**Background**

Press shops and packing lines still lift blanks and boxes by hand between stacks, dies and pallets. They need a four-axis palletizing robot arm: it swings, reaches, lifts and turns the load while keeping it level. Buyers compare prices, so this is a middle-priced product. About 200 are built a year. The maker is a general machine builder with its own machining and assembly. Suppliers within reach do sheet metal, welding, castings, forgings, extrusions, mouldings, gears, heat treatment and electronics.

**Goals**

- Carry 25 kg, gripper included, over two shifts a day.
- Reach at least 1,500 mm from the swing axis to the centre of the tool flange.
- At 1,000 mm radius, serve tool-face heights from 200 to 1,200 mm above the floor.
- Keep the tool flange level within 0.2 degrees, adjustable on site.
- Swing through at least 280 degrees at 120 degrees/s or more. Turn the tool through at least one full turn at 300 degrees/s or more.

**Constraints**

- Mass 250 kg; supply 220 V, 3.1 kW. Controller and drives stand in a separate cabinet.
- Floor plate: four M16 anchors on a 344 mm square.
- Tool face: ISO 9409-1-63-4-M6.
- Compressed air at 6 bar through an 8 mm tube, available near the tool.
- Indoors, with metal dust and oil mist. No lubricant may drip on the goods.
- If control fails at full speed and load, swing, reach and lift must still be stopped mechanically.
- Axis positions must survive two years without mains. Backup power is renewed on the installed robot.
- A workshop crane lifts it into place.

---

## What 25 kg at arm's length asks for

Two shifts a day mean that holding torque must fit the continuous ratings. Only acceleration may use the short-time peak. The load cases are holding at full reach, an emergency stop, and a full-speed run into an end stop.

I choose a lower arm of 720 mm and a forearm of 760 mm. The shoulder sits 160 mm ahead of the swing axis and 555 mm above the floor, and the tool axis 158 mm ahead of the wrist pivot. The angle between the arms runs from 30 to 150 degrees. The lower arm comes forward to 45 degrees above level, where a level forearm gives a reach of 160 + 720 cos 45° + 760 + 158 = 1,587 mm.

At 1,000 mm radius, a tool face at 200 mm needs the forearm 76 degrees below level and the lower arm 46 above; at 1,200 mm the forearm is 5 degrees above. The working range is 85 below to 20 above.

## Keeping the tool level, and where the elbow motor goes

| Choice | Option | Result |
|---|---|---|
| Level tool | Powered tilt axis | Each kilogram at the wrist costs the shoulder 9.81 × 1.27 = 12 N m, and another motor needs leads. Rejected |
| | Two rod parallelograms | No drive or control; one plate and two rods. Chosen |
| Elbow drive | At the shoulder, through a crank and rod | Takes about 10 kg off the elbow, or 10 × 9.81 × 0.51 = 50 N m, 5% of the shoulder's rating. Needs a third linkage. Rejected |
| | At the elbow | Short and stiff. Chosen |
| Swing drive | Motor on the axis | Leads must follow 330 degrees outside a 217 mm radius turntable, 1.25 m of moving loop. Rejected |
| | Hollow reducer, motor beside it | Leads rise through the middle. Chosen |

The rear rod runs from a post on the turret to a triangular plate on the elbow axis. The upper rod runs from that plate to the wrist. A parallelogram loses its hold as it flattens. The worst distance between rod and link is 142 mm at the rear (arm fully back) and 125 mm above (forearm 20 degrees up).

Each rod is a 24 × 4 mm tube with M24 × 2 at one end and M24 × 1.5 at the other, so one turn changes its length by 0.5 mm. With the forearm near level the upper rod passes 197 mm from the wrist pivot, so a turn tilts the flange 0.15 degrees.

## Torque at each axis

| Axis | Motor and ratio | Needed to hold | Rated / peak |
|---|---|---|---|
| Swing | 1,000 W, 36.75 × 78/21 = 136.5 | none | 435 / 1,300 N m |
| Shoulder | 1,200 W, 153 | up to 811 N m | 1,000 / 2,500 N m |
| Elbow | 730 W, 164 | 380 N m | 412 / 1,000 N m |
| Tool | 400 W, 50 | none, as its axis is vertical | 48 / 143 N m |

The holding figures are estimates still to be tested. Stretched level, with the wrist 1.43 m out, the arms would ask 913 N m of the shoulder; the stop keeps the wrist within 1.27 m, so they ask at most 913 × 1.27 / 1.43 = 811 N m. Payload alone asks 25 × 9.81 × 1.27 = 311 N m of it. Payload and a 16 kg wrist ask 41 × 9.81 × 0.76 = 306 N m of the elbow. The arm's own weight makes up the rest.

The holding brakes give 12 × 153 = 1,836 N m and 5 × 164 = 820 N m, and friction in the gears helps them hold. The swing reducer also carries the robot: payload and arm tilt it with at most about 1,040 N m, against 3,920 N m rated.

Speeds follow from the ratios. Swing reaches 3,500 × 6 / 136.5 = 154 degrees/s, used at 150. The tool reaches 3,000 × 6 / 50 = 360 degrees/s.

## Stopping a runaway arm

A full-speed overrun brings at most an estimated 590 J to the swing stop. A dog under the turntable strikes a lever that lies between two polyurethane blocks. The lever keeps the blocks out of the dog's path; placed in it, their 70 mm of thickness would shorten the swing at each end.

At 4.5 J/cm³, which the supplier must confirm, one 187 cm³ block takes 840 J. The shoulder's blocks take about 560 J forward and 220 J back, against an estimated 450 and 170 J. These are the energies that arm and load bring. A motor still pushing at its peak adds 1,300 × 0.26 = 340 J at the swing and 2,500 × 0.19 = 480 J at the shoulder going forward, too much for either: larger blocks, or a switch that cuts the power before the stop, have to be worked out.

Going forward, the lower arm meets its buffer at 44 degrees above level. If it worked down to 10 degrees, the flange could go to 555 + 720 sin 10° − 760 sin 85° − 132 = −209 mm, under the floor. With the buffer crushed to half, which is 30 mm at a radius of 162 mm or 11 degrees, and the forearm plumb, the flange is still 555 + 720 sin 33° − 760 − 132 = 55 mm above the floor.

A round buffer on the lower arm stops the elbow; the energy it must take is still to be calculated. Padded faces at the wrist meet the forearm 31 degrees or more before the upper parallelogram lies flat, and the pads give about 8 degrees. That last blow puts an estimated 8.5 kN in the upper rod: 52 MPa at its weaker thread root (164 mm²), and far below its buckling load of about 47 kN.

## Iron below, aluminium above

At 200 a year a sand-casting pattern pays for itself, and cores give hollow links with their bosses cast on. A steel link with the same wall would weigh 2.9 times as much as aluminium. The castings have 1 to 5 degrees of draft on most faces and 3 mm of stock on most machined ones.

| Pieces | Material | Process |
|---|---|---|
| Base, turret, post | Cast iron | Sand cast, milled |
| Lower arm, forearm, triangle plate, wrist | Aluminium A356 | Sand cast, aged to T6, milled |
| Rod eyes | Cast steel | Cast, bored, tapped |
| Rod tubes | Mild steel S235 | Cut, threaded |
| Rod pins, elbow and wrist shafts, seal sleeves | 42CrMo4 | Turned; shaft seats and sleeves ground |
| Cable tube, spacers, end plates, J4 output shaft, tool flange | Steel C45 | Turned |
| Motor adapters, caps, J4 housing | Aluminium 6061-T6 | Turned, milled where drilled off centre |
| Swing gears | 16MnCr5 | Hobbed, case-hardened |
| Stop dog, lever, block | Steel C45 | Milled |
| Junction box and lid, gland plate, cable covers, cell strap | Steel DC01 | Laser cut, folded where needed; box welded |
| Connector panel, battery cover, conduit bracket | Mild steel S235 | Laser cut; bracket folded |
| Battery board | FR4 | Circuit board |

Servos, reducers, bearings, seals, buffers, drip cup, connectors and cells are bought.

## Nine leads through a turning joint

Eight cables and the air tube form a bundle 36 mm across in a liner of 37 mm. They twist 165 degrees over at least 0.6 m, or 275 degrees/m; the motor cables are specified for 360, the encoder cables and air tube not yet.

A 30 mm conduit takes the elbow, tool and air lines up inside the lower arm and over the plate to the forearm. None of the robot's own leads crosses the tool axis, so that axis has no hard stop; a gripper's hose needs slack for its turns. The air line ends at a union on the forearm.

Lip seals and O-rings close the grease chambers. On the shoulder drive, a groove under the motor flange leads leakage out where it can be seen. At the elbow an open groove would drip on goods below, so there it leads through a drilled way to a closed clear cup beside the motor. The cup's felt filling works at any slope. It must be changed before it is full, or the grease backs up into the motor. Under the tool drive's lip seal the tool flange forms a dish 11 mm deep, which catches leakage above the goods.

## Assembly and service

1. Fit the swing reducer to the inverted turret, add the base and turn the unit upright.
2. Add the swing motor, post, shoulder drive and lower arm.
3. Hang the forearm on three screws. The elbow shaft then goes on with the other nine, and carries the plate.
4. Press in the wrist shaft, fit the rods and tool drive, and level the flange.
5. Lay the leads, close the covers, grease and set the zeros.

Two M16 threads take lifting eyes. The backup cells sit on their own cover with four outside screws. Stop buffers are renewed after a hit.

## Check against the brief

| Target | Verdict |
|---|---|
| 25 kg, two shifts | Holding fits the shoulder's rating by estimate, with 19% spare. Not shown at the elbow, where 8% is too little for an estimate: its masses, and the gears' life over the cycle, have to be worked out; heating to be tested |
| Reach 1,500 mm | Met: 1,587 mm |
| Heights 200 to 1,200 mm | Met at both ends |
| Level within 0.2 degrees | Adjustment is fine enough; hold over the travel to be tested |
| Swing 280 degrees, 120 degrees/s | Met: 330 degrees, 150 degrees/s |
| Tool one turn, 300 degrees/s | Met: ±360 degrees, 360 degrees/s |
| 250 kg | Missed: about 281 kg |
| 220 V, 3.1 kW | Voltage met; nameplates total 3.33 kW, so missed on that count. Actual draw to be tested; the controller must still be set to cap it at 3.1 kW, which may lengthen the cycle |
| Floor and tool patterns | Met: four M16 on a 344 mm square; four M6 on a 63 mm circle, recess 40 mm |
| Air near the tool | Met at the forearm: 8 mm union, 217 mm short of the wrist pivot |
| Dust, oil, no drips | Sealed, with a closed cup for what passes the elbow drive's lip seal; to be tested |
| Mechanical stops | Swing and shoulder sized for unpowered motors, missed if these push on; elbow not shown; all to be tested. Lift missed with a gripper and load over 55 mm long: they can meet the floor before the arm has stopped |
| Two years' backup | Met: one cell gives 8.5 Ah / 0.2 mA = 42,500 h, 4.8 years; changed from outside |
| Crane lift | Met with the arm folded: 281 kg on two M16 eyes of 700 kg each |
| Middle price | Not costed; castings and bought drives need quotes before release |

The extra mass sits mostly in the iron turret and base. I chose iron for stiffness and cheap castings, but the turret must become aluminium to save the 31 kg; its weight with walls thick enough to be stiff, and its threads, those for the lifting eyes included, have to be worked out again. There is no balancer, so the elbow has little continuous torque to spare and the shoulder not much, and top speed is for lighter poses. The shoulder's forward stop can't act earlier, as the 200 mm height takes the lower arm to 46 degrees above level. So only the controller keeps a gripper and load longer than 55 mm off the floor; what could catch them mechanically has to be worked out. The arm's range keeps the tool axis 160 + 720 cos 130° + 760 cos 20° + 158 = 569 mm or more from the swing axis, less what the buffers give. The turret's front stands at 302 mm, and only the controller keeps a load that reaches back across that gap off turret and base; a mechanical stop for it is needed too.

Not yet in the model that follows:

- Aluminium turret, floor stop for long loads, turret stop for wide ones, larger blocks or power switch: each holds up its release.

design.py (build123d, millimetres) builds the pieces and their assembly, and ends with product, the parts list, where each made piece names the folder of its shop programs. Its other words: bodies: what moves as one, the first standing still; joins: how the copies of a body hold; joints: a tree, each at 0 in the pose drawn; loops: pins that close a linkage; couples: gears, screws, belts and cables; cables: drawn only; order: each copy with the way it comes from, and how far; show: about six seconds of the product at work; stands: false if it is held, hung or bolted down; mounted: what a wall, door or bench holds; yearly: how many are made in a year; spec: the ratings, loads, sizes and flows of such a product; drives: what moves each axis; tools: tool points with their payload; unit: two parts of one bought reducer or screw. Part 1 of 4:

FILE: design.py
"""Four-axis palletizing robot, 25 kg: turret, lower arm, forearm, two levelling parallelograms and a turning tool flange."""

import math
from functools import cache
from typing import NamedTuple

from build123d import *


# ---------------------------------------------------------------- axes
# Each link is built in its side view: X along it, Y across it, Z toward its near side.
SHOULDER = (160, 555)  # J2: ahead of J1, above the floor
ARM_L, ARM_ANGLE = 720, 120  # lower arm, leaning 30 back
FORE_L, FORE_ANGLE = 760, -4.5
REAR = (-295, 130)  # rear rod's pins, from the shoulder and from the elbow; the lower arm stays clear of the post through the back buffer's stroke
TOP = (146, 186)  # upper rod's pins, from the elbow and from the wrist pivot
J4_X = 158  # J4 ahead of the wrist pivot
ROD_Z = 116  # plane of both rods
DRAFT, STOCK = 1.5, 3  # usual on the castings: degrees, and millimetres left for machining
PITCH = {3: 0.5, 4: 0.7, 5: 0.8, 6: 1, 8: 1.25, 10: 1.5, 12: 1.75, 16: 2, 20: 2.5}
TIGHT, SLIP = 0.04, 0.1  # on diameter: bearings that are pressed in, and large spigots that slide in
CLEAR = {3: 3.4, 4: 4.5, 5: 5.5, 6: 6.6, 8: 9, 10: 11, 12: 13.5, 16: 18}
UP, DOWN = (Align.CENTER, Align.CENTER, Align.MIN), (Align.CENTER, Align.CENTER, Align.MAX)
CUT = Mode.SUBTRACT


def polar(r, angle, about=(0, 0)):
    return about[0] + r * math.cos(math.radians(angle)), about[1] + r * math.sin(math.radians(angle))


def ring(pcd, count, start=0, about=(0, 0)):
    return tuple(polar(pcd / 2, start + 360 * k / count, about) for k in range(count))


def grid(xs, ys):
    return tuple((x, y) for x in xs for y in ys)


def plus(a, b):
    return a[0] + b[0], a[1] + b[1]


ELBOW = polar(ARM_L, ARM_ANGLE, SHOULDER)
WRIST = polar(FORE_L, FORE_ANGLE, ELBOW)
POST_PIN, REAR_PIN, TOP_PIN, WRIST_PIN = plus(SHOULDER, REAR), plus(ELBOW, REAR), plus(ELBOW, TOP), plus(WRIST, TOP)
SIDE = Plane.XZ.location  # the side view: its Z points to the near side
UPRIGHT = Rot(-90, 0, 0)  # from a side view back to Z up
FLIP = Rot(180, 0, 0)


# ---------------------------------------------------------------- shapes that many pieces use
def belt_ways(rounds):
    """The angle at which a belt that runs anticlockwise round circles (x, y, r) leaves each of them."""
    return [math.degrees(math.atan2(b[1] - a[1], b[0] - a[0]) - math.acos((a[2] - b[2]) / math.dist(a[:2], b[:2]))) for a, b in zip(rounds, rounds[1:] + rounds[:1])]


def belt(*rounds):
    """A face whose outline runs anticlockwise round circles (x, y, r); a negative r is a hollow corner."""
    pairs, ways = zip(rounds, rounds[1:] + rounds[:1]), belt_ways(rounds)
    edges = []
    for k, (a, b) in enumerate(pairs):
        if a[2]:
            turn = (ways[k] - ways[k - 1]) % 360 if a[2] > 0 else -((ways[k - 1] - ways[k]) % 360)
            edges.append(Edge.make_three_point_arc(*(polar(a[2], ways[k - 1] + turn * f, a) for f in (0, 0.5, 1))))
        edges.append(Edge.make_line(polar(a[2], ways[k], a), polar(b[2], ways[k], b)))
    return Face(Wire(edges))


def oblong(x0, x1, y0, y1, r):
    return (x0 + r, y0 + r, r), (x1 - r, y0 + r, r), (x1 - r, y1 - r, r), (x0 + r, y1 - r, r)


def slab(rounds, z0, z1, mid, edge=0, draft=DRAFT):
    """The outline round these circles from z0 to z1, with draft to both sides of the parting at mid and rounded outer edges."""
    with BuildPart() as body:
        for z in (z0, z1):
            if z != mid:
                face = Pos(0, 0, mid) * belt(*rounds)
                extrude(face if z > mid else -face, abs(z - mid), taper=draft)
                if edge:
                    fillet(body.edges().group_by(Axis.Z)[-1 if z > mid else 0], edge)
    return body.part


def lug(angle, side, rounds, *heights):
    """A cast stop lug round these circles, turned to an angle; side -1 mirrors it."""
    return Rot(0, 0, angle) * slab(tuple((x, side * y, r) for x, y, r in rounds)[::side], *heights)


def turned(*profile):
    """A solid about Z through the points (r, z); a third number rounds that corner."""
    with BuildPart() as body:
        with BuildSketch(Plane.XZ) as half:
            with BuildLine():
                Polyline(*(p[:2] for p in profile), close=True)
            make_face()
            for r, z, corner in (p for p in profile if len(p) > 2 and p[2]):
                fillet(half.vertices().sort_by_distance((r, z))[0], corner)
        revolve(axis=Axis.Z)
    return body.part


def drum(r, z0, z1, mid, edge=0, at=(0, 0), draft=DRAFT):
    """A round boss with draft to both sides of the parting."""
    side = [(r - abs(z - mid) * math.tan(math.radians(draft)), z, edge * (z != mid)) for z in sorted({z0, mid, z1})]
    return Pos(*at) * turned((0, z0), *side, (0, z1))


def shank(rows, mid, wall=0):
    """A link's body along X through rows (x, half depth, far face, near face, far corner, near corner); with a wall, the room inside it."""
    sections = []
    for x, half, z0, z1, r0, r1 in rows:
        half, z0, z1, r0, r1 = half - wall, z0 + wall, z1 - wall, max(r0 - wall, 4), max(r1 - wall, 4)
        low, high = (half - r - abs(z - mid) * math.tan(math.radians(DRAFT + 0.5)) for z, r in ((z0 + r0, r0), (z1 - r1, r1)))
        face = belt((half, mid, 0), (high, z1 - r1, r1), (-high, z1 - r1, r1), (-half, mid, 0), (-low, z0 + r0, r0), (low, z0 + r0, r0))
        sections.append(Plane.YZ.offset(x) * face)
    with BuildPart() as body:
        loft(sections)
    return body.part


def contour(z, *steps, lead=0.5, inside=False):
    """Points (r, z) upward from z along steps (diameter, top), with a lead-in chamfer on each outer corner."""
    points, out = [], -1 if inside else 1
    for k, (d, top) in enumerate(steps):
        r = d / 2
        below, above = (not 0 <= j < len(steps) or out * (d - steps[j][0]) > 3 * lead for j in (k - 1, k + 1))
        ramp = k and abs(d - steps[k - 1][0]) < 0.2  # from a fit to a free diameter
        points += [(r - out * lead, z), (r, z + lead)] if below else [(r, z + 1 if ramp else z)]
        points += [(r, top - lead), (r - out * lead, top)] if above else [(r, top)]
        z = top
    return tuple(points)


def spun(outside, inside=None):
    """A turned body between an outer and an inner contour."""
    return turned(*outside, *(inside or ((0, outside[0][1]), (0, outside[-1][1])))[::-1])


class Seat(NamedTuple):
    """A bore in steps (diameter, depth) with its lead-in, and the diameter that is faced round it. Z of 'at' points out of the metal."""
    at: Location
    steps: tuple = ()
    face: float = 0
    lead: float = 1

    def room(self):
        points = [(0, 4 * STOCK), (self.face / 2, 4 * STOCK), (self.face / 2, 0)] if self.face else [(0, 0)]
        z = 0
        for k, (d, depth) in enumerate(self.steps):
            points += [(d / 2 + self.lead, 0), (d / 2, -self.lead)] if k == 0 and self.lead else [(d / 2, z)]
            points.append((d / 2, z := -depth))
        return [self.at * turned(*points, (0, z))]


class Pad(NamedTuple):
    """A milled flat: x0 to x1, y0 to y1, with the cutter's corners."""
    at: Location
    x0: float
    x1: float
    y0: float
    y1: float
    above: float = 4 * STOCK

    def room(self):
        return [self.at * slab(oblong(*self[1:5], 9.5), 0, self.above, 0, 0, 0)]


class Holes(NamedTuple):
    """Equal holes in one face: drilled, tapped (drawn at the thread's size, then the core hole) or reamed; sink is a counterbore or, with no depth, a countersink."""
    at: Location
    spots: tuple
    d: float
    depth: float
    kind: str = "drill"
    sink: tuple = ()
    pitch: float = 0

    def lead(self):
        return self.pitch or PITCH[self.d]

    def room(self):
        r, points = self.d / 2, [(0, 0), (self.d / 2, 0)]
        if len(self.sink) == 2:
            points = [(0, STOCK + 1), (self.sink[0] / 2, STOCK + 1), (self.sink[0] / 2, -self.sink[1]), (r, -self.sink[1])]
        elif self.sink:
            points = [(0, 0), (self.sink[0] / 2, 0), (r, r - self.sink[0] / 2)]
        points.append((r, -self.depth))
        if self.kind == "tap":
            points += [(r - self.lead() / 2, -self.depth), (r - self.lead() / 2, -self.depth - 2 * self.lead())]
        hole = turned(*points, (0, points[-1][1]))
        return [self.at * Pos(*spot) * hole for spot in self.spots]


class Channel(NamedTuple):
    """The groove for an O-ring of this bore in a flat face."""
    at: Location
    bore: float

    def room(self):
        r0, r1 = ((self.bore + CORD + side * GROOVE_W) / 2 for side in (-1, 1))
        return [self.at * turned((r0, -GROOVE_DEPTH), (r1, -GROOVE_DEPTH), (r1, 0), (r0, 0))]


def cut(*features):
    """Takes these features out of the piece that is being built."""
    for feature in features:
        if not isinstance(feature, Holes):
            add(feature.room(), mode=CUT)
    if holes := [hole for feature in features if isinstance(feature, Holes) for hole in feature.room()]:
        add(holes, mode=CUT)


def facing(z, x=0, y=0):
    return Pos(x, y, z)


def under(z, x=0, y=0):
    """A face that looks toward -Z; its own Y runs the other way."""
    return Pos(x, y, z) * FLIP


def mirrored(spots):
    return tuple((x, -y) for x, y in spots)


CENTRE = ((0, 0),)


def radial(r, angle, z, about=(0, 0)):
    """A place on a drum; its Z points away from the axis."""
    return Pos(*about, z) * Rot(0, 0, angle) * Rot(0, 90, 0) * Pos(0, 0, r)


def zero_mark(*place, depth=3):
    """One of two spots that line up when an axis is at zero, for setting its encoder."""
    return Holes(radial(*place), CENTRE, 4, depth)


# ---------------------------------------------------------------- standard faces of motors and reducers
class Servo(NamedTuple):
    side: float
    spigot: float
    pcd: float
    screw: int
    shaft: float
    shaft_l: float
    key: float
    flange: float
    stator_l: float  # to the end of the stator, of the brake and of the encoder
    brake_l: float
    length: float
    sockets: tuple  # threads of the power and the encoder socket: they differ, so that the plugs can't be crossed

    def spots(self):
        return ring(self.pcd, 4, 45)


class Reducer(NamedTuple):
    """A two-stage cycloidal unit; Z runs from the flange's seat toward the output face."""
    flange_d: float
    spigot: float
    pcd: float
    screw: int
    flange: float
    back: float  # length of the spigot
    output_d: float
    output: float
    output_pcd: float
    output_screw: int

    def spots(self):
        return ring(self.pcd, 16, 11.25)

    def output_spots(self):
        return ring(self.output_pcd, 12, 15)


class Buffer(NamedTuple):
    """A polyurethane block on a steel plate."""
    long: float
    wide: float
    thick: float


SERVO_60 = Servo(60, 50, 70, 5, 14, 25, 5, 7, 96, 136, 172, (16, 12))  # 60 frame, 400 W
SERVO_80 = Servo(80, 70, 90, 6, 19, 35, 6, 10, 96, 134, 165, (16, 12))  # 80 frame, 730 and 1000 W
SERVO_130 = Servo(130, 110, 145, 8, 22, 55, 8, 12, 108, 152, 204, (28, 23))  # 130 frame, 1.2 kW
SHOULDER_L = 5  # a motor shaft's shoulder stands this far before the flange
J1_GEAR = Reducer(250, 214, 233, 10, 20, 25, 180, 60, 150, 12)
J2_GEAR = Reducer(222, 190, 206, 8, 20, 34, 160, 40, 130, 10)
J3_GEAR = Reducer(159, 133, 146, 6, 15, 28, 108, 35, 84, 8)
MODULE, PINION_TEETH, WHEEL_TEETH = 2, 21, 78
J1_UNIT_RATIO, J2_RATIO, J3_RATIO, J4_RATIO = 36.75, 153, 164, 50
J1_MOTOR = polar(MODULE * (PINION_TEETH + WHEEL_TEETH) / 2, 145)
PILOT, DOWEL_D, DOWEL_L, DOWEL_SEAT = 8, 6, 16, 10  # the carriers of J2 and J3 hang in a recess of the arm, clocked by a diamond pin
DIAMOND_D, DIAMOND = 5.95, (2.2, 4.3)  # the pin's head, and half the diagonals of its flats: it bears across the radius and has room along it
OVERRUN = 1  # degrees past each range at which a hard stop meets its buffer
# With 25 kg at top speed J1 brings 590 J to its stop, and J2 450 forward and 170 back; at 4.5 J a cm3 their buffers take 840, 560 and 220.
J1_BUFFER, J2_BUFFERS, BUFFER_PLATE = Buffer(70, 40, 70), (Buffer(70, 32, 60), Buffer(70, 32, 26)), 3
STOP_D, STOP_H, STOP_SEAT = 63, 52, 4  # round buffer of J3; its steel foot stands in a counterbore
J1_STOP_R, DOG_L, DOG_W, DOG_T = 198, 52, 88, 18  # the dog under the table: a pocket takes the blow, two M12 the tilt
DOG_SPOTS = grid((-6,), (-28, 28))
ZERO_PIN = (0, 150)  # an 8 mm pin drops through the table into the base when J1 is at zero
POWER_D, ENCODER_D, AIR_D = {"J1": 9, "J2": 11.5, "J3": 9, "J4": 8}, 6.5, 8
CORD, GROOVE_W, GROOVE_DEPTH = 2.5, 3.15, 2  # O-rings, squeezed by a fifth
J1_FACE_RING, FACE_RING = 120, 50  # O-rings that keep the grease inside the carriers' screw circles
J1_RANGE, J2_RANGE, J3_RANGE = (-165, 165), (-10, 75), (-25.5, 94.5)  # J2 ends 45 above level, so that its stop keeps the flange off the floor
FORE_SWING = (-85 - OVERRUN, 20 + OVERRUN)  # the forearm's slope, at which its tip meets the wrist: 42 and 31 degrees before the upper parallelogram lies flat
PLUG_THREAD = dict(d=10, kind="tap", pitch=1)  # grease plugs, DIN 906 M10 x 1

# ---------------------------------------------------------------- base
BASE_R, BASE_H, BASE_WALL, DRUM_WALL = 170, 180, 11, 14
TAIL_X, TAIL_R, TAIL_HALF, TAIL_H = -380, 160, 130, 156  # the box at the rear
ANCHOR, FOOT_R, FOOT_H = 172, 48, 42
TOE_X, TOE_HALF, TOE_H = BASE_R + 26, 52, FOOT_H - 4
TOE_ROOM = oblong(120, TOE_X - DRUM_WALL, DRUM_WALL - TOE_HALF, TOE_HALF - DRUM_WALL, 8)  # the toe is hollow
WELL_R, LAND_R, J1_FACE, DECK_T = 144, 115, 122, 22  # the J1 reducer stands in a well
TUBE_D, TUBE_BORE, TUBE_TOP = 50, 42, 272
ROOF_T, BOSS_Z = 14, 118  # a boss under the roof carries harness clamp and earth screw
CLAMP, CLAMP_SPOTS = (-205, 34), grid((-26, 26), (0,))
# The dog strikes the head of a lever, which lies between two buffers in a trough of the roof and gives way by 15 degrees of J1
LEVER_X, LEVER_Z, LEVER_L, LEVER_W, LEVER_T = -338, 141, 146, 40, 40
PIVOT_D, PIVOT_L, PIVOT_THREAD_L, PIVOT_BOSS_R, PIVOT_BOSS_Z = 20, 50, 22, 26, 105  # shoulder screw ISO 7379
CHOCK_X, CHOCK_L, CHOCK_T, CHOCK_Y = -263, 90, 25, LEVER_W / 2 + J1_BUFFER.thick  # two cast chocks back the buffers
CHOCK_SPOTS = grid((-20, 20), (0,))
TROUGH = ((-186, -71, 16), (-186, 71, 16), (-296, 71, 16), (LEVER_X, 0, 24), (-296, -71, 16))
TROUGH_UNDER = LEVER_Z - STOCK - 15
SUMP_D, DRAIN_R, DRAIN_Z = 112, 52, 110  # old grease leaves the J1 reducer at its bottom, through the deck to a plug on the far side
PANEL_Z, PANEL_W, PANEL_H, PANEL_T = 78, 234, 140, 4.76
PANEL_AT = Plane((TAIL_X, 0, PANEL_Z), (0, -1, 0), (-1, 0, 0)).location
PANEL_WINDOW = oblong(-100, 100, -53, 53, 12)
PANEL_SPOTS = grid((-109, 0, 109), (-62, 62))

BASE_SOLE = Pad(under(0), TAIL_X - 20, ANCHOR + FOOT_R + 20, -ANCHOR - FOOT_R - 20, ANCHOR + FOOT_R + 20)
BASE_UNDER = Seat(under(J1_FACE - DECK_T), ((TUBE_D, DECK_T + 1),), J1_GEAR.output_pcd + 28)
BASE_SEAT = Seat(facing(J1_FACE + 4), ((J1_GEAR.output_d, 4),), 2 * LAND_R)
BASE_SCREWS = Holes(facing(J1_FACE), J1_GEAR.output_spots(), CLEAR[J1_GEAR.output_screw], DECK_T)
BASE_ANCHORS = Holes(facing(FOOT_H), grid((ANCHOR, -ANCHOR), (ANCHOR, -ANCHOR)), CLEAR[16], FOOT_H + STOCK, sink=(42, 3))
BASE_DOWELS = Holes(under(0), grid((138,), (-138, 138)), 12, 16, "ream", (13,))  # for two pins in the floor plate
BASE_PIVOT_FACE = Seat(facing(LEVER_Z, LEVER_X), (), LEVER_W + 2)
BASE_PIVOT = Holes(BASE_PIVOT_FACE.at, CENTRE, 16, LEVER_Z - PIVOT_BOSS_Z, "tap", (PIVOT_D, PIVOT_L - LEVER_T - 0.3))
BASE_BUFFER_SEATS = Pad(facing(LEVER_Z, CHOCK_X), -CHOCK_L / 2, CHOCK_L / 2 + 34, -CHOCK_Y, CHOCK_Y, LEVER_T + 2.5)
BASE_CHOCK_BACKS = [Pad(facing(TAIL_H - 2.5, CHOCK_X) * Rot(0, 0, turn), -38, 38, CHOCK_Y + CHOCK_T, CHOCK_Y + CHOCK_T + 19.05, 30) for turn in (0, 180)]
BASE_BUFFER_SCREWS = [Holes(Pos(CHOCK_X) * radial(CHOCK_Y + CHOCK_T, turn, LEVER_Z + LEVER_T / 2) * Rot(0, 0, 90), CHOCK_SPOTS, CLEAR[6], CHOCK_T) for turn in (90, -90)]
BASE_BOSS = Pad(under(BOSS_Z, *CLAMP), -64, 42, -24, 24, 2 * STOCK)
BASE_CLAMP_SCREWS, BASE_EARTH = Holes(BASE_BOSS.at, CLAMP_SPOTS, 6, 14, "tap"), Holes(BASE_BOSS.at, ((-48, 0),), 4, 11, "tap")
BASE_DRAIN = Holes(radial(BASE_R - 2, 90, DRAIN_Z), CENTRE, 14, 14, "tap", pitch=1.5)
BASE_DRAIN_WAY, BASE_SUMP = Holes(BASE_DRAIN.at, CENTRE, 12.5, BASE_R + 3 - DRAIN_R), Holes(facing(J1_FACE), ((0, DRAIN_R),), 8, J1_FACE - DRAIN_Z)
BASE_CHANNEL, BASE_ZERO = Channel(facing(J1_FACE), J1_FACE_RING), Holes(facing(BASE_H), (ZERO_PIN,), 8, 14, "ream")
BASE_REAR = Pad(PANEL_AT, -TAIL_HALF - 15, TAIL_HALF + 15, -PANEL_Z - 15, PANEL_Z + 15)
BASE_PANEL_SCREWS = Holes(PANEL_AT, PANEL_SPOTS, 6, 11, "tap")


@cache
def base_body():
    rear = TAIL_X - 5.5 + 16
    with BuildPart() as body:
        add(drum(BASE_R, -STOCK, BASE_H, -STOCK, 10, draft=1.2))
        add(slab(((0, 0, TAIL_R), (rear, TAIL_HALF - 16, 16), (rear, 16 - TAIL_HALF, 16)), -STOCK, TAIL_H, -STOCK, 8, 1.2))
        for x, y in BASE_ANCHORS.spots:
            web = ((x - 30, 0.7 * y, 24),) if x < 0 else ()  # the rear feet run square into the tail
            add(slab(((x / 2, y / 2, FOOT_R + 14), (x, y, FOOT_R), *web)[::1 if y > 0 else -1], -STOCK, FOOT_H, -STOCK, 7, 4))
        add(slab(oblong(120, TOE_X, -TOE_HALF, TOE_HALF, 16), -STOCK, TOE_H, -STOCK, 6, 4))  # toe between the front feet
        add(turned((0, J1_FACE + 4 + STOCK), (LAND_R - 3, J1_FACE + 4 + STOCK), (LAND_R - 1, J1_FACE + 4), (WELL_R - 2, J1_FACE + 4, 8), (WELL_R + 5, BASE_H + 1), (0, BASE_H + 1)), mode=CUT)
        add(drum(13, J1_FACE, BASE_H - 1, J1_FACE, 0, ZERO_PIN))
        chock = ((-CHOCK_L / 2 - 14, TAIL_H - 6, 4), (CHOCK_L / 2 + 14, TAIL_H - 6, 4), (CHOCK_L / 2 - 8, LEVER_Z + LEVER_T - 6, 6), (8 - CHOCK_L / 2, LEVER_Z + LEVER_T - 6, 6))
        for turn in (0, 180):
            plan = slab(oblong(-CHOCK_L, CHOCK_L, CHOCK_Y - 10, CHOCK_Y + CHOCK_T + STOCK, 5), LEVER_Z, BASE_H + 5, LEVER_Z)
            add(Pos(CHOCK_X) * Rot(0, 0, turn) * (plan & SIDE * slab(chock, -TAIL_HALF, 0, 0, 0, 0)))
        add(slab(TROUGH, LEVER_Z - STOCK, BASE_H + 5, BASE_H + 5, 2.5), mode=CUT)
        add(drum(LEVER_W / 2 - 2, LEVER_Z - 5, LEVER_Z + STOCK, LEVER_Z - 5, 0, (LEVER_X, 0), 3))
    return body.part


@cache
def base_room():
    rear, low, land = TAIL_X + 18 + 14, J1_FACE - DECK_T, BASE_UNDER.face / 2
    with BuildPart() as room:
        add(slab(((0, 0, TAIL_R - BASE_WALL), (rear, TAIL_HALF - 26, 14), (rear, 26 - TAIL_HALF, 14)), -STOCK, TAIL_H - ROOF_T, -STOCK, 8, 1.2))
        add(drum(BASE_R - DRUM_WALL, -STOCK, low, -STOCK, 5, draft=1.2))
        add(slab(TOE_ROOM, -STOCK, TOE_H - DRUM_WALL, -STOCK, 5, 4))
        add(turned((0, low - STOCK), (land - 6, low - STOCK), (land - 3, low), (WELL_R + BASE_WALL, low, 12), (WELL_R + BASE_WALL + 6, BASE_H), (0, BASE_H)), mode=CUT)
        add(slab(oblong(-75, 200, -200, 200, 5), low, BASE_H, low, 0, 0), mode=CUT)  # in front, the well joins the outer wall
        add(slab(tuple((x, y, r + ROOF_T) for x, y, r in TROUGH), TROUGH_UNDER, TAIL_H, TAIL_H, 4, 3), mode=CUT)
        add(slab(oblong(-190, -120, -60, 60, 5), TROUGH_UNDER + 1, TAIL_H, TAIL_H, 0, 0), mode=CUT)  # the trough joins the well
        add(slab(oblong(CHOCK_X - 30, CHOCK_X + 36, -200, 200, 5), TROUGH_UNDER + 1, TAIL_H, TAIL_H, 0, 0), mode=CUT)  # and, under the chocks, the side walls
        add(drum(PIVOT_BOSS_R, PIVOT_BOSS_Z, TAIL_H, TAIL_H, 4, (LEVER_X, 0), 3), mode=CUT)
        add(BASE_BOSS.at * slab(oblong(-58, 38, -19, 19, 6), -12, STOCK, -12, 0, 5), mode=CUT)
        add(PANEL_AT * slab(PANEL_WINDOW, -30, 30, -30, 0, 0))
        add(drum(TUBE_D / 2 - STOCK, low - 10, J1_FACE + 20, low - 10, draft=0))
    return room.part


def make_base():
    with BuildPart() as base:
        add(base_body())
        add(base_room(), mode=CUT)
        cut(BASE_SOLE, BASE_UNDER, BASE_SEAT, BASE_SCREWS, BASE_ANCHORS, BASE_REAR, BASE_PANEL_SCREWS, BASE_CHANNEL, BASE_ZERO)
        cut(BASE_PIVOT_FACE, BASE_PIVOT, BASE_BUFFER_SEATS, *BASE_CHOCK_BACKS, *BASE_BUFFER_SCREWS)
        cut(BASE_DOWELS, BASE_BOSS, BASE_CLAMP_SCREWS, BASE_EARTH, BASE_DRAIN, BASE_SUMP)
        cut(BASE_DRAIN_WAY)
    return base.part


# ---------------------------------------------------------------- post for the rear rod, built in the side view
LUG_R, LUG_W, PIN_D = 31, 34, 20
LUG_Z = ROD_Z - 18  # near face of the lugs on post and wrist
POST_Z = LUG_Z - LUG_W
POST_X, POST_HALF, POST_SOLE, POST_KNEE = -256, 58, 216, 334
POST_SPOTS = grid((POST_X - 34, POST_X + 34), (POST_SOLE + 26, POST_KNEE - 26))
POST_DOWELS = ((POST_X, POST_SOLE + 22), (POST_X + 8, POST_KNEE - 22))

POST_BACK = Pad(under(POST_Z), POST_X - POST_HALF - 15, POST_X + POST_HALF + 15, -POST_KNEE - 15, -POST_SOLE + 15)
POST_LUG_BACK = Seat(under(POST_Z, *POST_PIN), (), 2 * LUG_R + 10)
POST_LUG = Seat(facing(LUG_Z, *POST_PIN), (), 2 * LUG_R + 10)
POST_BORE = Holes(under(POST_Z, *POST_PIN), CENTRE, PIN_D, LUG_W + STOCK, "ream", (PIN_D + 1.6,))
POST_SCREWS = Holes(facing(LUG_Z), POST_SPOTS, CLEAR[12], LUG_W + STOCK, sink=(22, 13))
POST_DOWEL_HOLES = Holes(under(POST_Z), mirrored(POST_DOWELS), 8, 12, "ream", (9,))


@cache
def post_body():
    mid, x0, x1 = POST_Z + LUG_W / 2, POST_X - POST_HALF, POST_X + POST_HALF
    with BuildPart() as body:
        add(slab(((POST_X + 2, POST_KNEE - 22, POST_HALF - 3), (*POST_PIN, LUG_R - 3)), POST_Z + 3, LUG_Z - 3, mid, 4, 3))
        add(slab(oblong(x0, x1 + 4, POST_SOLE, POST_KNEE, 12), POST_Z - STOCK, LUG_Z, mid, 0, 3))
        add(drum(LUG_R, POST_Z - STOCK, LUG_Z + STOCK, mid, 0, POST_PIN, 3))
    return body.part


def make_post():
    with BuildPart() as post:
        add(post_body())
        cut(POST_BACK, POST_LUG_BACK, POST_LUG, POST_BORE, POST_SCREWS, POST_DOWEL_HOLES)
    return post.part


# ---------------------------------------------------------------- turret, built in the side view
TABLE_R, TABLE_Z, TABLE_TOP = 217, 190, 213
J1_SEAT = J1_FACE + J1_GEAR.output
GEAR_R, GEAR_TOP, GEAR_ROOM_TOP = 116, 262, 244  # drum over the J1 gears
GEAR_BEARING, GEAR_BALL_D = (60, 78, 10), 5.5  # tight on the turning sleeve; the outer ring slides into its H7 seat
RING_R, RING_W, J2_DEPTH, J2_PORT = 142, 66, 42, 128  # shoulder ring
DECK_X0, DECK_X1, DECK_TOP, DECK_FAR, DECK_WALL = -318, 30, 348, -12, 11  # hollow cable deck
BOX_X, BOX_Y, BOX_Z, BOX_W, BOX_H = -76, 292, 96, 194, 130  # junction box: middle of its back
BOX_WINDOW = oblong(BOX_X + 12, BOX_X + 68, BOX_Y - 8, BOX_Y + 42, 12)
BOX_SPOTS, BOX_EARTH = grid((-78, 78), (-30, 40)), (-56, 16)
DECK_POCKET = oblong(BOX_X - BOX_W / 2 + 14, -100, TABLE_TOP + 14, DECK_TOP - DECK_WALL - 4, 12)  # cores out the heavy corner behind the gear room
DECK_RELIEF = oblong(POST_X + POST_HALF - 4, -130, TABLE_TOP + 13, DECK_TOP - DECK_WALL - 3, 10)  # the near wall is thick only under the post
GLANDS_X, GLANDS_Y = -232, 288
GLANDS_WINDOW = oblong(-52, 52, -36, 36, 12)
GLANDS_SPOTS = grid((-62, 62), (-42, 42))
DOG_Z = TABLE_Z + 11
J2_STOP_R, J2_STOP_ANGLE = 165, 200  # a steel block in a slot of an ear behind the shoulder ring stops J2 both ways
STOP_BLOCK_L, STOP_BLOCK_W, STOP_BLOCK_SEAT, EAR_T, EAR_WALL = 40, 56, 19, 61, 26
STOP_BLOCK_TOE = 24  # reaches under the back buffer, and halves the pull that a forward blow puts on the screw
STOP_BLOCK_LEAN = 15  # of its forward face, so that the long buffer keeps close to the arm's foot
# Both faces from their outer edges, about the block's middle: X runs outward, and Y (backward: -Y) into the buffer.
STOP_BLOCK_FACES = [Pos(STOP_BLOCK_L / 2, side * (STOP_BLOCK_W - SLIP) / 2) * Rot(0, 0, lean) for side, lean in ((1, STOP_BLOCK_LEAN), (-1, 0))]
J2_MARK = 30  # degrees above level, where J2's zero spots stand
J2_STOP = Pos(*SHOULDER) * Rot(0, 0, J2_STOP_ANGLE) * Pos(J2_STOP_R, 0)
J2_ADAPTER_SPOTS = ring(166, 4)
# The robot is lifted by two eye bolts DIN 580 M16, 700 kg each, in the shoulder ring and the deck; they come out before it runs
# It travels with J2 at 50 and J3 at -25: the centre of gravity is then between the eyes and 250 under their line, and both slings rise clear behind the arm.
LIFT_EYES, LIFT_BOSS_R = ((SHOULDER[0], 24, SHOULDER[1] + RING_R + 4), (-284, -26, DECK_TOP + 2)), 22

TURRET_DOG_PAD = Pad(UPRIGHT * under(DOG_Z, J1_STOP_R), -DOG_L / 2 - 0.5, DOG_L / 2 + 10, -DOG_W / 2, DOG_W / 2)
TURRET_J1 = Seat(UPRIGHT * under(J1_SEAT), ((J1_GEAR.spigot, 27), (168, GEAR_ROOM_TOP - J1_SEAT), (GEAR_BEARING[1], GEAR_ROOM_TOP + GEAR_BEARING[2] - J1_SEAT), (72, GEAR_ROOM_TOP + 21 - J1_SEAT)), J1_GEAR.flange_d + 26)
TURRET_J1_SCREWS = Holes(TURRET_J1.at, J1_GEAR.spots(), J1_GEAR.screw, 18, "tap")
TURRET_DOG_SCREWS = Holes(TURRET_DOG_PAD.at, DOG_SPOTS, 12, 28, "tap")
TURRET_MOTOR_PAD = Pad(UPRIGHT * facing(GEAR_TOP, *J1_MOTOR), -43, 42, -42, 43)
TURRET_MOTOR = Seat(TURRET_MOTOR_PAD.at, ((SERVO_80.spigot, 48), (34, 55)), lead=0)  # the small step clears the pinion's screw by 5
TURRET_MOTOR_SCREWS = Holes(TURRET_MOTOR_PAD.at, SERVO_80.spots(), 6, 12, "tap")
TURRET_J2 = Seat(facing(0, *SHOULDER), ((J2_GEAR.spigot, J2_DEPTH), (J2_PORT, RING_W + STOCK + 1)), 2 * RING_R + 12)
TURRET_J2_SCREWS = Holes(TURRET_J2.at, J2_GEAR.spots(), 8, 17, "tap")
TURRET_J2_STOP = Pad(J2_STOP * facing(-STOP_BLOCK_SEAT), -STOP_BLOCK_L / 2 - 10, STOP_BLOCK_L / 2 + 15, -STOP_BLOCK_W / 2 - STOP_BLOCK_TOE, STOP_BLOCK_W / 2, STOP_BLOCK_SEAT + 2 * STOCK)
TURRET_STOP_SCREW = Holes(TURRET_J2_STOP.at, CENTRE, 16, EAR_T - STOP_BLOCK_SEAT, "tap")
TURRET_POST_PAD = Pad(facing(POST_Z), DECK_X0 - 15, POST_X + POST_HALF + 16, POST_SOLE - 1, DECK_TOP + 15)
TURRET_POST_SCREWS = Holes(facing(POST_Z), POST_SPOTS, 12, 23, "tap")
TURRET_DOWELS = Holes(facing(POST_Z), POST_DOWELS, 8, 13, "ream", (9,))
TURRET_BOX_PAD = Pad(facing(BOX_Z, BOX_X, BOX_Y), -BOX_W / 2 - 15, BOX_W / 2 + 15, -BOX_H / 2 - 2, BOX_H / 2 + 15)
TURRET_BOX_SCREWS = Holes(TURRET_BOX_PAD.at, BOX_SPOTS + CENTRE, 6, 12, "tap")
TURRET_EARTH = Holes(TURRET_BOX_PAD.at, (BOX_EARTH,), 4, 9, "tap")
TURRET_J2_BACK = Seat(under(-RING_W, *SHOULDER), ((J2_PORT, 2),), 206)
TURRET_ADAPTER_SCREWS = Holes(TURRET_J2_BACK.at, J2_ADAPTER_SPOTS, 8, 16, "tap")
TURRET_GLAND_PAD = Pad(under(DECK_FAR, GLANDS_X, GLANDS_Y), -78, 78, -58, 58)
TURRET_GLAND_SCREWS = Holes(TURRET_GLAND_PAD.at, GLANDS_SPOTS, 5, 16, "tap")
TURRET_J1_PLUG = Holes(under(-112, J1_MOTOR[0], 238), CENTRE, depth=24, **PLUG_THREAD)
TURRET_J2_PLUG = Holes(radial(RING_R - 1, 150, -38, SHOULDER), CENTRE, depth=12, **PLUG_THREAD)
TURRET_J1_OUTLET = Holes(UPRIGHT * radial(GEAR_R + 1.5, -40, 231), CENTRE, depth=12, **PLUG_THREAD)  # air leaves here as the chamber fills
TURRET_WAYS = Holes(TURRET_J2_PLUG.at, CENTRE, 9, 50), Holes(TURRET_J1_OUTLET.at, CENTRE, 9, 36)
TURRET_LIFT_PADS = [Pad(UPRIGHT * Pos(*eye), -32, 32, -32, 32) for eye in LIFT_EYES]
TURRET_LIFT_THREADS = [Holes(pad.at, CENTRE, 16, 30, "tap") for pad in TURRET_LIFT_PADS]
TURRET_MARK, TURRET_ZERO = zero_mark(RING_R, J2_MARK, -8, SHOULDER), Holes(UPRIGHT * under(TABLE_Z + 8), mirrored((ZERO_PIN,)), 8, 18, "ream")


@cache
def turret_body():
    x, boss = J1_MOTOR[0], J1_GEAR.flange_d / 2 + 3
    with BuildPart() as body:
        add(UPRIGHT * turned((0, J1_SEAT - STOCK), (boss, J1_SEAT - STOCK), (boss + 8, TABLE_Z + 10, 4), (178, TABLE_Z + 8, 4), (184, TABLE_Z), (TABLE_R, TABLE_Z), (TABLE_R, TABLE_TOP + 3, 10), (0, TABLE_TOP + 3)))
        add(slab(oblong(-250, 250, 150, TABLE_TOP + 2.5, 10), -230, 230, 0, 0, 1), mode=Mode.INTERSECT)  # draft on the table's top
        add(UPRIGHT * turned((0, TABLE_TOP - 3), (GEAR_R + 14, TABLE_TOP - 3), (GEAR_R + 2, TABLE_TOP + 4, 8), (GEAR_R - 2, GEAR_TOP - 10, 12), (0, GEAR_TOP)))
        add(slab(oblong(-130, 130, TABLE_TOP + 7, GEAR_TOP + 20, 5), BOX_Z - 1, 140, 140, 0, 2), mode=CUT)  # flat behind the junction box
        add(slab(oblong(x - 52, x + 60, TABLE_TOP - 8, GEAR_TOP + STOCK + 1, 12), -112, 0, 0, 8, 1))  # housing of the J1 pinion
        add(drum(RING_R, -RING_W, 0, 0, 7, SHOULDER))
        add(drum(RING_R - 3, 0, STOCK, 0, 0, SHOULDER, 5))
        add(drum(98, -RING_W - STOCK, -RING_W + 2, -RING_W + 2, 0, SHOULDER, 5))
        tip, half = STOP_BLOCK_L / 2 - 10, STOP_BLOCK_W / 2 + EAR_WALL - 14
        add(J2_STOP * slab(((-62, -90, 10), (-10, -half - STOP_BLOCK_TOE - 8, 14), (tip, -17, 14), (tip, half, 14), (-14, 104, 10), (-62, 70, 10)), -EAR_T, 0, 0, 5))  # the ear runs out into ring and leg
        add(slab(((10, 222, 14), (166, 220, 14), (280, 366, -90), (*SHOULDER, RING_R - 20), (-58, 440, -90)), -RING_W + 3, 0, 0, 7))  # leg under the ring
        add(slab(((26, 224, 18), (156, 222, 18), (158, 412, 24), (80, 412, 24)), -104, 0, 0, 10, 3))  # its buttress
        add(slab(oblong(DECK_X0, DECK_X1, TABLE_TOP - 5, DECK_TOP, 14), DECK_FAR, POST_Z, 0, 4))
        add(UPRIGHT * drum(41, GEAR_TOP - 10, DECK_TOP - 2, GEAR_TOP - 10, 10, draft=0))  # dome over the cable tube
        add(slab(oblong(POST_X - POST_HALF + 2, POST_X + POST_HALF + 6, POST_SOLE + 2, DECK_TOP - 8, 10), POST_Z - 2, POST_Z + STOCK, POST_Z - 2, 0, 5))
        add(slab(oblong(BOX_X - BOX_W / 2 + 2, BOX_X + BOX_W / 2 - 2, TABLE_TOP - 4, DECK_TOP - 3, 12), POST_Z - 8, BOX_Z + STOCK, POST_Z - 8, 0, 2))
        add(slab(oblong(GLANDS_X - 72, GLANDS_X + 72, GLANDS_Y - 52, GLANDS_Y + 52, 10), DECK_FAR - STOCK, DECK_FAR + 2, DECK_FAR + 2, 0, 5))
        add(slab(oblong(84, 138, 284, 346, 9), 0, 36, 0, 5, 3))  # raised pad on the leg
        add(slab(oblong(20, 128, TABLE_TOP - 4, 288, 12), 0, 30, 0, 6, 3))
        toe = slab(((160, TABLE_TOP - 8, 8), (TABLE_R - 11, TABLE_TOP - 8, 8), (TABLE_R - 15, 226, 10), (168, 250, 10)), -54, 54, 0, 6)
        add(toe & UPRIGHT * drum(TABLE_R - 2, DOG_Z + 2, DECK_TOP, DECK_TOP, draft=0))  # the leg flares to the table's rim, over the dog
        add(Plane.YZ * slab(((TABLE_TOP - 3, -8, 5), (366, -8, 5), (TABLE_TOP - 3, 68, 5)), 152, 176, 164, 3, 0))  # gusset on its near side
        (ring_x, ring_y, ring_top), (deck_x, deck_y, deck_top) = LIFT_EYES
        add(slab(oblong(ring_x - LIFT_BOSS_R, ring_x + LIFT_BOSS_R, ring_top - 20, ring_top + STOCK, 8), -ring_y - LIFT_BOSS_R, 0, 0))
        add(slab(oblong(deck_x - LIFT_BOSS_R, deck_x + LIFT_BOSS_R, deck_top - 10, deck_top + STOCK, 4), -2, LIFT_BOSS_R - deck_y, 0))
    return body.part


@cache
def turret_rooms():
    """The gear room with the cable deck, the room of the J2 reducer, and the pocket in the leg."""
    floor, seat = TUBE_TOP + 2, J1_GEAR.spigot / 2 - STOCK
    with BuildPart() as deck:
        add(UPRIGHT * turned((0, J1_SEAT - 10), (seat, J1_SEAT - 10), (seat, J1_SEAT + 27 - STOCK), (84 - STOCK, J1_SEAT + 27 - STOCK), (84 - STOCK, GEAR_ROOM_TOP - STOCK), (36 - STOCK, GEAR_ROOM_TOP - STOCK),
                             (36 - STOCK, GEAR_ROOM_TOP + 21 - STOCK), (30, GEAR_ROOM_TOP + 21 - STOCK), (30, DECK_TOP - DECK_WALL - 1, 8), (0, DECK_TOP - DECK_WALL - 1)))
        add(slab(oblong(GLANDS_X + 22, DECK_X1 - DECK_WALL, floor, DECK_TOP - DECK_WALL, 10), DECK_FAR + DECK_WALL, POST_Z - 16, DECK_FAR + DECK_WALL, 0, 0))
        add(slab(oblong(DECK_X0 + DECK_WALL + 2, -146, TABLE_TOP + 12, DECK_TOP - DECK_WALL - 1, 10), DECK_FAR + 14, POST_Z - 26, DECK_FAR + 14, 0, 0))
        add(slab(oblong(BOX_X - 66, BOX_X + 84, floor + 1, DECK_TOP - DECK_WALL - 2, 10), 20, BOX_Z - 19, 20, 0, 0))
        add(slab(DECK_POCKET, DECK_FAR + 16, BOX_Z - 21, DECK_FAR + 16, 5, 0))
        add(slab(DECK_RELIEF, DECK_FAR + 15, POST_Z - DECK_WALL, DECK_FAR + 15, 4, 0))
        add(slab(BOX_WINDOW, 20, BOX_Z + 10, 20, 0, 0))
        add(TURRET_GLAND_PAD.at * slab(GLANDS_WINDOW, -30, 10, -30, 0, 0))
        add(TURRET_LIFT_PADS[1].at * slab(oblong(-30, 17, -17, 30, 8), -42, 0, 0, 0, 0), mode=CUT)  # boss round the eye bolt's thread
    r, port = J2_GEAR.spigot / 2 - STOCK, J2_PORT / 2 - STOCK
    shoulder = Pos(*SHOULDER) * turned((0, 10), (r, 10), (r, STOCK - J2_DEPTH), (port, STOCK - J2_DEPTH), (port, -RING_W - 10), (0, -RING_W - 10))
    pocket = Plane.YZ.offset(56) * slab(oblong(268, 396, -78, -18, 18), 0, 176, 176, 8, 2)
    return deck.part, shoulder, pocket


def make_turret():
    with BuildPart() as turret:
        add(turret_body())
        add(turret_rooms(), mode=CUT)
        cut(TURRET_J1, TURRET_J1_SCREWS, TURRET_DOG_PAD, TURRET_DOG_SCREWS, TURRET_MOTOR_PAD, TURRET_MOTOR, TURRET_MOTOR_SCREWS)
        cut(TURRET_J2, TURRET_J2_SCREWS, TURRET_J2_STOP, TURRET_STOP_SCREW, TURRET_POST_PAD, TURRET_POST_SCREWS, TURRET_DOWELS, TURRET_BOX_PAD, TURRET_BOX_SCREWS)
        cut(TURRET_J2_BACK, TURRET_ADAPTER_SCREWS, TURRET_GLAND_PAD, TURRET_GLAND_SCREWS, TURRET_J1_PLUG, TURRET_J1_OUTLET, TURRET_J2_PLUG, TURRET_EARTH)
        cut(*TURRET_WAYS, TURRET_MARK, TURRET_ZERO, *TURRET_LIFT_PADS, *TURRET_LIFT_THREADS)
    return turret.part


# ---------------------------------------------------------------- lower arm
ARM_MID, ARM_WALL, ARM_GAP = 56, 8, 4
FOOT_Z, HEAD_R, HEAD_Z = 100, 97, 90
ARM_ROWS = ((15, 131, 8, 96, 16, 20), (100, 110, 10, 114, 16, 26), (185, 93, 18, 125, 18, 32), (270, 84, 26, 127, 18, 32), (355, 79, 29, 126, 18, 30),
            (440, 77, 28, 124, 18, 28), (525, 77, 22, 120, 18, 26), (610, 80, 13, 110, 16, 24), (695, 86, 8, 87, 14, 18))
FOOT_RECESS_R, FOOT_FLOOR, HEAD_RECESS_R, HEAD_FLOOR = 118, 60, 80, 55
J3_STOP_R, J3_STOP_LEAD = 135, 41
J3_STOP = polar(J3_STOP_R, 180 - J3_STOP_LEAD, (ARM_L, 0))
HOLDER_X, SHAFT_PILOT = 97, 30
J2_STOP_WAYS = [J2_STOP_ANGLE - ARM_ANGLE + end for end in (J2_RANGE[0] - OVERRUN, J2_RANGE[1] + OVERRUN)]  # where the block stands when a lug meets its buffer
J2_LUG_TOP = J2_BUFFERS[0].long + 6
HEAD_WINDOW = ((ARM_L - 30, 0, 50), (ARM_L - 62, 26, 34), (ARM_L - 108, -10, 32), (ARM_L - 62, -34, 34))  # the conduit leaves here
FOOT_MOUTH = ((0, 0, FOOT_RECESS_R - 6), (116, -28, 42), (116, 28, 42))  # and enters by this mouth
# A bracket in the head holds the conduit where it crosses the plane of the plate's spokes, in the sector that they never sweep
GUIDE, GUIDE_SLOPE = (ARM_L - 96, -18, 160), 85
BRACKET_Z, BRACKET_SPOTS = HEAD_FLOOR + 5, grid((0,), (-15, -33))
HOLDER_H, HOLDER_SEAT = 25, 5

ARM_FOOT_RIM = Seat(under(ARM_GAP), (), 2 * RING_R + 10)
ARM_J2 = Seat(under(J2_GEAR.output - PILOT), ((J2_GEAR.output_d, PILOT),), 214)
ARM_HEAD_RIM = Seat(under(ARM_GAP, ARM_L), (), 2 * J3_STOP_R + STOP_D + 18)
ARM_J3 = Seat(under(J3_GEAR.output - PILOT, ARM_L), ((J3_GEAR.output_d, PILOT), (SHAFT_PILOT, HEAD_FLOOR + STOCK - J3_GEAR.output + PILOT + 1)), 148)
ARM_J2_SCREWS = Holes(under(J2_GEAR.output), J2_GEAR.output_spots(), CLEAR[10], FOOT_FLOOR - J2_GEAR.output + STOCK)
ARM_J3_SCREWS = Holes(under(J3_GEAR.output, ARM_L), J3_GEAR.output_spots(), CLEAR[8], HEAD_FLOOR - J3_GEAR.output + STOCK)
ARM_DOWELS = [Holes(screws.at, ((gear.output_pcd / 2, 0),), DOWEL_D, DOWEL_SEAT, "ream", (DOWEL_D + 1,)) for screws, gear in ((ARM_J2_SCREWS, J2_GEAR), (ARM_J3_SCREWS, J3_GEAR))]
ARM_STOP = Holes(under(ARM_GAP, *J3_STOP), CENTRE, 12, 36, "tap", (STOP_D, STOP_SEAT))
ARM_FOOT_FLOOR = Seat(facing(FOOT_FLOOR), (), 2 * FOOT_RECESS_R - 10)
ARM_HEAD_FLOOR = Seat(facing(HEAD_FLOOR, ARM_L), (), 126)
ARM_HOLDER = Holes(facing(FOOT_FLOOR, HOLDER_X), CENTRE, 6, 13, "tap")
ARM_BRACKET_PAD = Pad(facing(BRACKET_Z, GUIDE[0], GUIDE[1] + HOLDER_H), -17, 17, -49, 9)
ARM_BRACKET_SCREWS = Holes(ARM_BRACKET_PAD.at, BRACKET_SPOTS, 6, 14, "tap")
ARM_PLUG = Holes(facing(FOOT_FLOOR), CENTRE, depth=FOOT_FLOOR - J2_GEAR.output, **PLUG_THREAD)
ARM_CHANNELS = [Channel(at, FACE_RING) for at in (ARM_J2_SCREWS.at, ARM_J3_SCREWS.at, ARM_HEAD_FLOOR.at)]  # against both carriers and the elbow shaft
ARM_MARKS = zero_mark(RING_R - 1, J2_MARK - ARM_ANGLE, 12), zero_mark(HEAD_R - 1, 90 - ARM_ANGLE, 12, (ARM_L, 0))


@cache
def arm_body():
    with BuildPart() as body:
        add(shank(ARM_ROWS, ARM_MID))
        for x, r, z in ((0, RING_R, FOOT_Z), (ARM_L, HEAD_R, HEAD_Z)):
            add(drum(r, ARM_MID, z, ARM_MID, 7, (x, 0)))
            add(drum(r, ARM_GAP - STOCK, ARM_MID, ARM_MID, 0, (x, 0)))
        add(slab(((*J3_STOP, STOP_D / 2 + 6), (*polar(HEAD_R - 10, 180 - J3_STOP_LEAD, (ARM_L, 0)), 38)), ARM_GAP - STOCK, ARM_MID + 2, ARM_MID))  # boss of the J3 buffer
        for angle, side, face, buffer, heel in zip(J2_STOP_WAYS[::-1], (1, -1), STOP_BLOCK_FACES, J2_BUFFERS, ((-80, 42, 10), (-35, 72, 10))):  # lugs of the J2 stop
            at = Rot(0, 0, angle) * Pos(J2_STOP_R, 0) * face * Pos(0, side * buffer.thick)
            add(at * lug(0, side, ((-70, 5, 5), (buffer.wide - STOP_BLOCK_L - 3, 5, 5), heel), ARM_GAP + 1, J2_LUG_TOP, ARM_MID, 2.5))
        for x, gear, r, seat in ((0, J2_GEAR, 114, ARM_J2), (ARM_L, J3_GEAR, 82, ARM_J3)):  # skirts round the reducers
            floor, land, web, pilot = gear.output - PILOT, seat.face / 2, gear.output - STOCK, gear.output_d / 2 - STOCK
            add(Pos(x, 0) * turned((0, -1), (r + 1.5, -1), (r, floor, 4), (land - 2, floor), (land - 4, floor - STOCK), (pilot, floor - STOCK), (pilot - 1, web), (0, web)), mode=CUT)
    return body.part


@cache
def arm_room():
    with BuildPart() as room:
        add(shank(ARM_ROWS, ARM_MID, ARM_WALL))
        add(drum(RING_R + 3, -10, FOOT_FLOOR + 4, -10, draft=0), mode=CUT)  # the webs stay whole
        add(drum(HEAD_R + 2, -10, HEAD_FLOOR + 4, -10, 0, (ARM_L, 0), 0), mode=CUT)
        add(slab(oblong(88, ARM_L - 62, -130, 130, 5), -20, 150, -20, 0, 0), mode=Mode.INTERSECT)
        add(slab(oblong(60, 200, -62, 62, 5), -20, 150, -20, 0, 0) + slab(oblong(132, ARM_L, -130, 130, 5), -20, 150, -20, 0, 0), mode=Mode.INTERSECT)
        for x, r, floor, seat in ((0, FOOT_RECESS_R, FOOT_FLOOR, ARM_FOOT_FLOOR), (ARM_L, HEAD_RECESS_R, HEAD_FLOOR, ARM_HEAD_FLOOR)):
            land = seat.face / 2
            add(Pos(x, 0) * turned((0, floor + STOCK), (land - 4, floor + STOCK), (land - 1, floor), (r - 1, floor, 3), (r + 1.5, 135), (0, 135)))
        add(slab(HEAD_WINDOW, 80, 135, 135, 0, 2))
        add(slab(FOOT_MOUTH, FOOT_FLOOR + 6, 135, 135, 0, 2))
        add(ARM_BRACKET_PAD.at * slab(oblong(-15, 15, -46, 6, 9), -50, STOCK, STOCK, 0, 0), mode=CUT)
    return room.part

def make_lower_arm():
    with BuildPart() as arm:
        add(arm_body())
        add(arm_room(), mode=CUT)
        cut(ARM_FOOT_RIM, ARM_J2, ARM_HEAD_RIM, ARM_J3, ARM_J2_SCREWS, ARM_J3_SCREWS, ARM_STOP, ARM_FOOT_FLOOR, ARM_HEAD_FLOOR, ARM_HOLDER, ARM_PLUG)
        cut(*ARM_CHANNELS, *ARM_MARKS, *ARM_DOWELS, ARM_BRACKET_PAD, ARM_BRACKET_SCREWS)
    return arm.part


# ---------------------------------------------------------------- forearm
FORE_MID, FORE_WALL, ROOT_W, J3_DEPTH, J3_BACK, J3_PORT = -22, 7, 96, 35, -55, 76
TIP_R, TIP_HALF, WRIST_SHAFT_D = 44, 44, 30.02
TIP_BORE, TIP_GRIP, TIP_SHOULDER = 34, 0.06, 4  # the wrist shaft's middle, 34 s6, is chilled and pressed in up to a shoulder
TIP_HUB, JAW_R, TONGUE = 28, 54, (-46, 24)  # between two jaws of the tip swings a padded tongue of the wrist, which fills this sector
J3_STOP_WAYS = [180 - J3_STOP_LEAD + ARM_ANGLE - FORE_ANGLE - end for end in (J3_RANGE[0] - OVERRUN, J3_RANGE[1] + OVERRUN)]  # where the buffer stands when a lug meets it
J3_LUG_ROOT, J3_LUG_NOSE = 15, 8  # radii at the two ends of a lug's face
J3_LUG_FACE = ((HEAD_R - 10, 0, 8), (HEAD_R - 2 + J3_LUG_ROOT, STOP_D / 2 - J3_LUG_ROOT, -J3_LUG_ROOT), (J3_STOP_R + 14, STOP_D / 2 + J3_LUG_NOSE, J3_LUG_NOSE))
FORE_ROWS = ((20, 91, -93, -3, 14, 12), (120, 85, -92, -3, 14, 12), (220, 73, -88, -2, 14, 12), (320, 63, -80, 3, 14, 12), (420, 55, -70, 14, 13, 12),
             (520, 49, -58, 26, 12, 12), (630, 43, -47, 36, 11, 11), (745, 38, -41, 41, 10, 10))
REAR_COVER, FRONT_COVER = under(-95, 212), under(-64, 574)  # two cable covers on the far side
REAR_COVER_SIZE, FRONT_COVER_SIZE = (136, 88), (124, 56)
PEEP_X, PEEP_D = 592, 30  # plugged hole, opposite the front cable cover
J3_ADAPTER_SPOTS = ring(120, 4)


def cover_spots(size):
    return grid((8 - size[0] / 2, size[0] / 2 - 8), (8 - size[1] / 2, size[1] / 2 - 8))


def cover_window(size):
    return oblong(16 - size[0] / 2, size[0] / 2 - 16, 10 - size[1] / 2, size[1] / 2 - 10, 10)


FORE_RIM = Pad(facing(0), -HEAD_R - 45, HEAD_R + 12, -HEAD_R - 12, HEAD_R + 12)
FORE_J3 = Seat(facing(0), ((J3_GEAR.spigot, J3_DEPTH), (J3_PORT, STOCK + 1 - J3_BACK)))
FORE_J3_SCREWS = Holes(facing(0), J3_GEAR.spots(), 6, 17, "tap")
FORE_TIP = Seat(facing(TIP_HALF, FORE_L), ((TIP_BORE, 2 * TIP_HALF - TIP_SHOULDER), (TIP_BORE - 3, 2 * TIP_HALF + STOCK + 1)), 2 * JAW_R + 10)
FORE_PEEP = Seat(facing(36, PEEP_X), ((PEEP_D, 14),), 44, 0.5)
FORE_J3_BACK = Seat(under(J3_BACK), ((J3_PORT, 2),), 144)
FORE_ADAPTER_SCREWS = Holes(FORE_J3_BACK.at, J3_ADAPTER_SPOTS, 6, 14, "tap")
FORE_TIP_BACK = Seat(under(-TIP_HALF, FORE_L), (), 2 * JAW_R + 10)
FORE_COVER_PADS = [Pad(at, -w / 2 - 10, w / 2 + 10, -h / 2 - 10, h / 2 + 10) for at, (w, h) in ((REAR_COVER, REAR_COVER_SIZE), (FRONT_COVER, FRONT_COVER_SIZE))]
FORE_COVER_SCREWS = [Holes(at, cover_spots(size), 5, 15, "tap") for at, size in ((REAR_COVER, REAR_COVER_SIZE), (FRONT_COVER, FRONT_COVER_SIZE))]
FORE_PLUG = Holes(radial(HEAD_R - 0.2, 225, -31), CENTRE, depth=12, **PLUG_THREAD)
FORE_WAY = Holes(FORE_PLUG.at, CENTRE, 9, 33)
FORE_MARK = zero_mark(HEAD_R, 90 - FORE_ANGLE, -8)


@cache
def forearm_body():
    half = TIP_HALF + STOCK
    with BuildPart() as body:
        add(shank(FORE_ROWS, FORE_MID))
        add(drum(HEAD_R, -ROOT_W, FORE_MID, FORE_MID, 6))
        add(drum(HEAD_R, FORE_MID, STOCK, FORE_MID))
        add(drum(TIP_HUB, -half, half, FORE_MID, 0, (FORE_L, 0)))
        for side, edge, slope in zip((-1, 1), TONGUE, FORE_SWING[::-1]):
            add(Pos(FORE_L, 0) * lug(edge - slope, side, ((0, 4, 4), (JAW_R - 4, 4, 4), (*polar(TIP_R - 14, 50), 14), (0, TIP_R - 18, 18)), -half, half, FORE_MID, 0, 1))
        for angle, side, heel in zip(J3_STOP_WAYS, (1, -1), ((117, 127, 10), (34, 79, 10))):  # lugs of the J3 stop
            add(lug(angle, side, (*J3_LUG_FACE, heel), 2 * FORE_MID, -5, FORE_MID))
        add(drum(19, 24, FORE_PEEP.at.position.Z + STOCK, 24, 0, (PEEP_X, 0), 5))
        for at, (w, h) in ((REAR_COVER, REAR_COVER_SIZE), (FRONT_COVER, FRONT_COVER_SIZE)):
            add(at * slab(oblong(-w / 2 - 2, w / 2 + 2, -h / 2 - 2, h / 2 + 2, 10), -23, STOCK, -23, 0, 3))
    return body.part


@cache
def forearm_rooms():
    """The hollow beam with its two windows, and the room of the J3 drive."""
    with BuildPart() as beam:
        add(shank(FORE_ROWS, FORE_MID, FORE_WALL))
        add(slab(oblong(HEAD_R + 4, FORE_L - TIP_R - 10, -120, 120, 5), -120, 80, -120, 0, 0), mode=Mode.INTERSECT)
        for at, size in ((REAR_COVER, REAR_COVER_SIZE), (FRONT_COVER, FRONT_COVER_SIZE)):
            add(at * slab(cover_window(size), -40, 10, -40, 0, 0))
    r, port = J3_GEAR.spigot / 2 - STOCK, J3_PORT / 2 - STOCK
    drive = turned((0, 10), (r, 10), (r, STOCK - J3_DEPTH), (port, STOCK - J3_DEPTH), (port, J3_BACK - STOCK), (67, J3_BACK - STOCK), (70, J3_BACK), (80, J3_BACK, 5), (82, -ROOT_W - 10), (0, -ROOT_W - 10))
    return beam.part, drive


def make_forearm():
    with BuildPart() as forearm:
        add(forearm_body())
        add(forearm_rooms(), mode=CUT)
        cut(FORE_RIM, FORE_J3, FORE_J3_SCREWS, FORE_TIP, FORE_PEEP, FORE_J3_BACK, FORE_ADAPTER_SCREWS, FORE_TIP_BACK)
        cut(*FORE_COVER_PADS, *FORE_COVER_SCREWS, FORE_PLUG)
        cut(FORE_WAY, FORE_MARK)
    return forearm.part


# ---------------------------------------------------------------- triangle plate
PLATE_Z = ROD_Z + 18  # far face of its lugs
PLATE_MID = PLATE_Z + LUG_W / 2
HUB_R, HUB_Z0, HUB_Z1, HUB_SEAT0, HUB_SEAT1 = 47, 118, 200, 149, 170
HUB_SEAL_D, HUB_SEAL_OD = 68, 80  # the seal's lip passes over the far cone and its rollers
SPOKE_W, SPOKE_T, SPOKE_BLEND = 28, 28, 36
MIDDLE_SPOKE = (-26, REAR[1] + (TOP[1] - REAR[1]) * (-26 - REAR[0]) / (TOP[0] - REAR[0]))
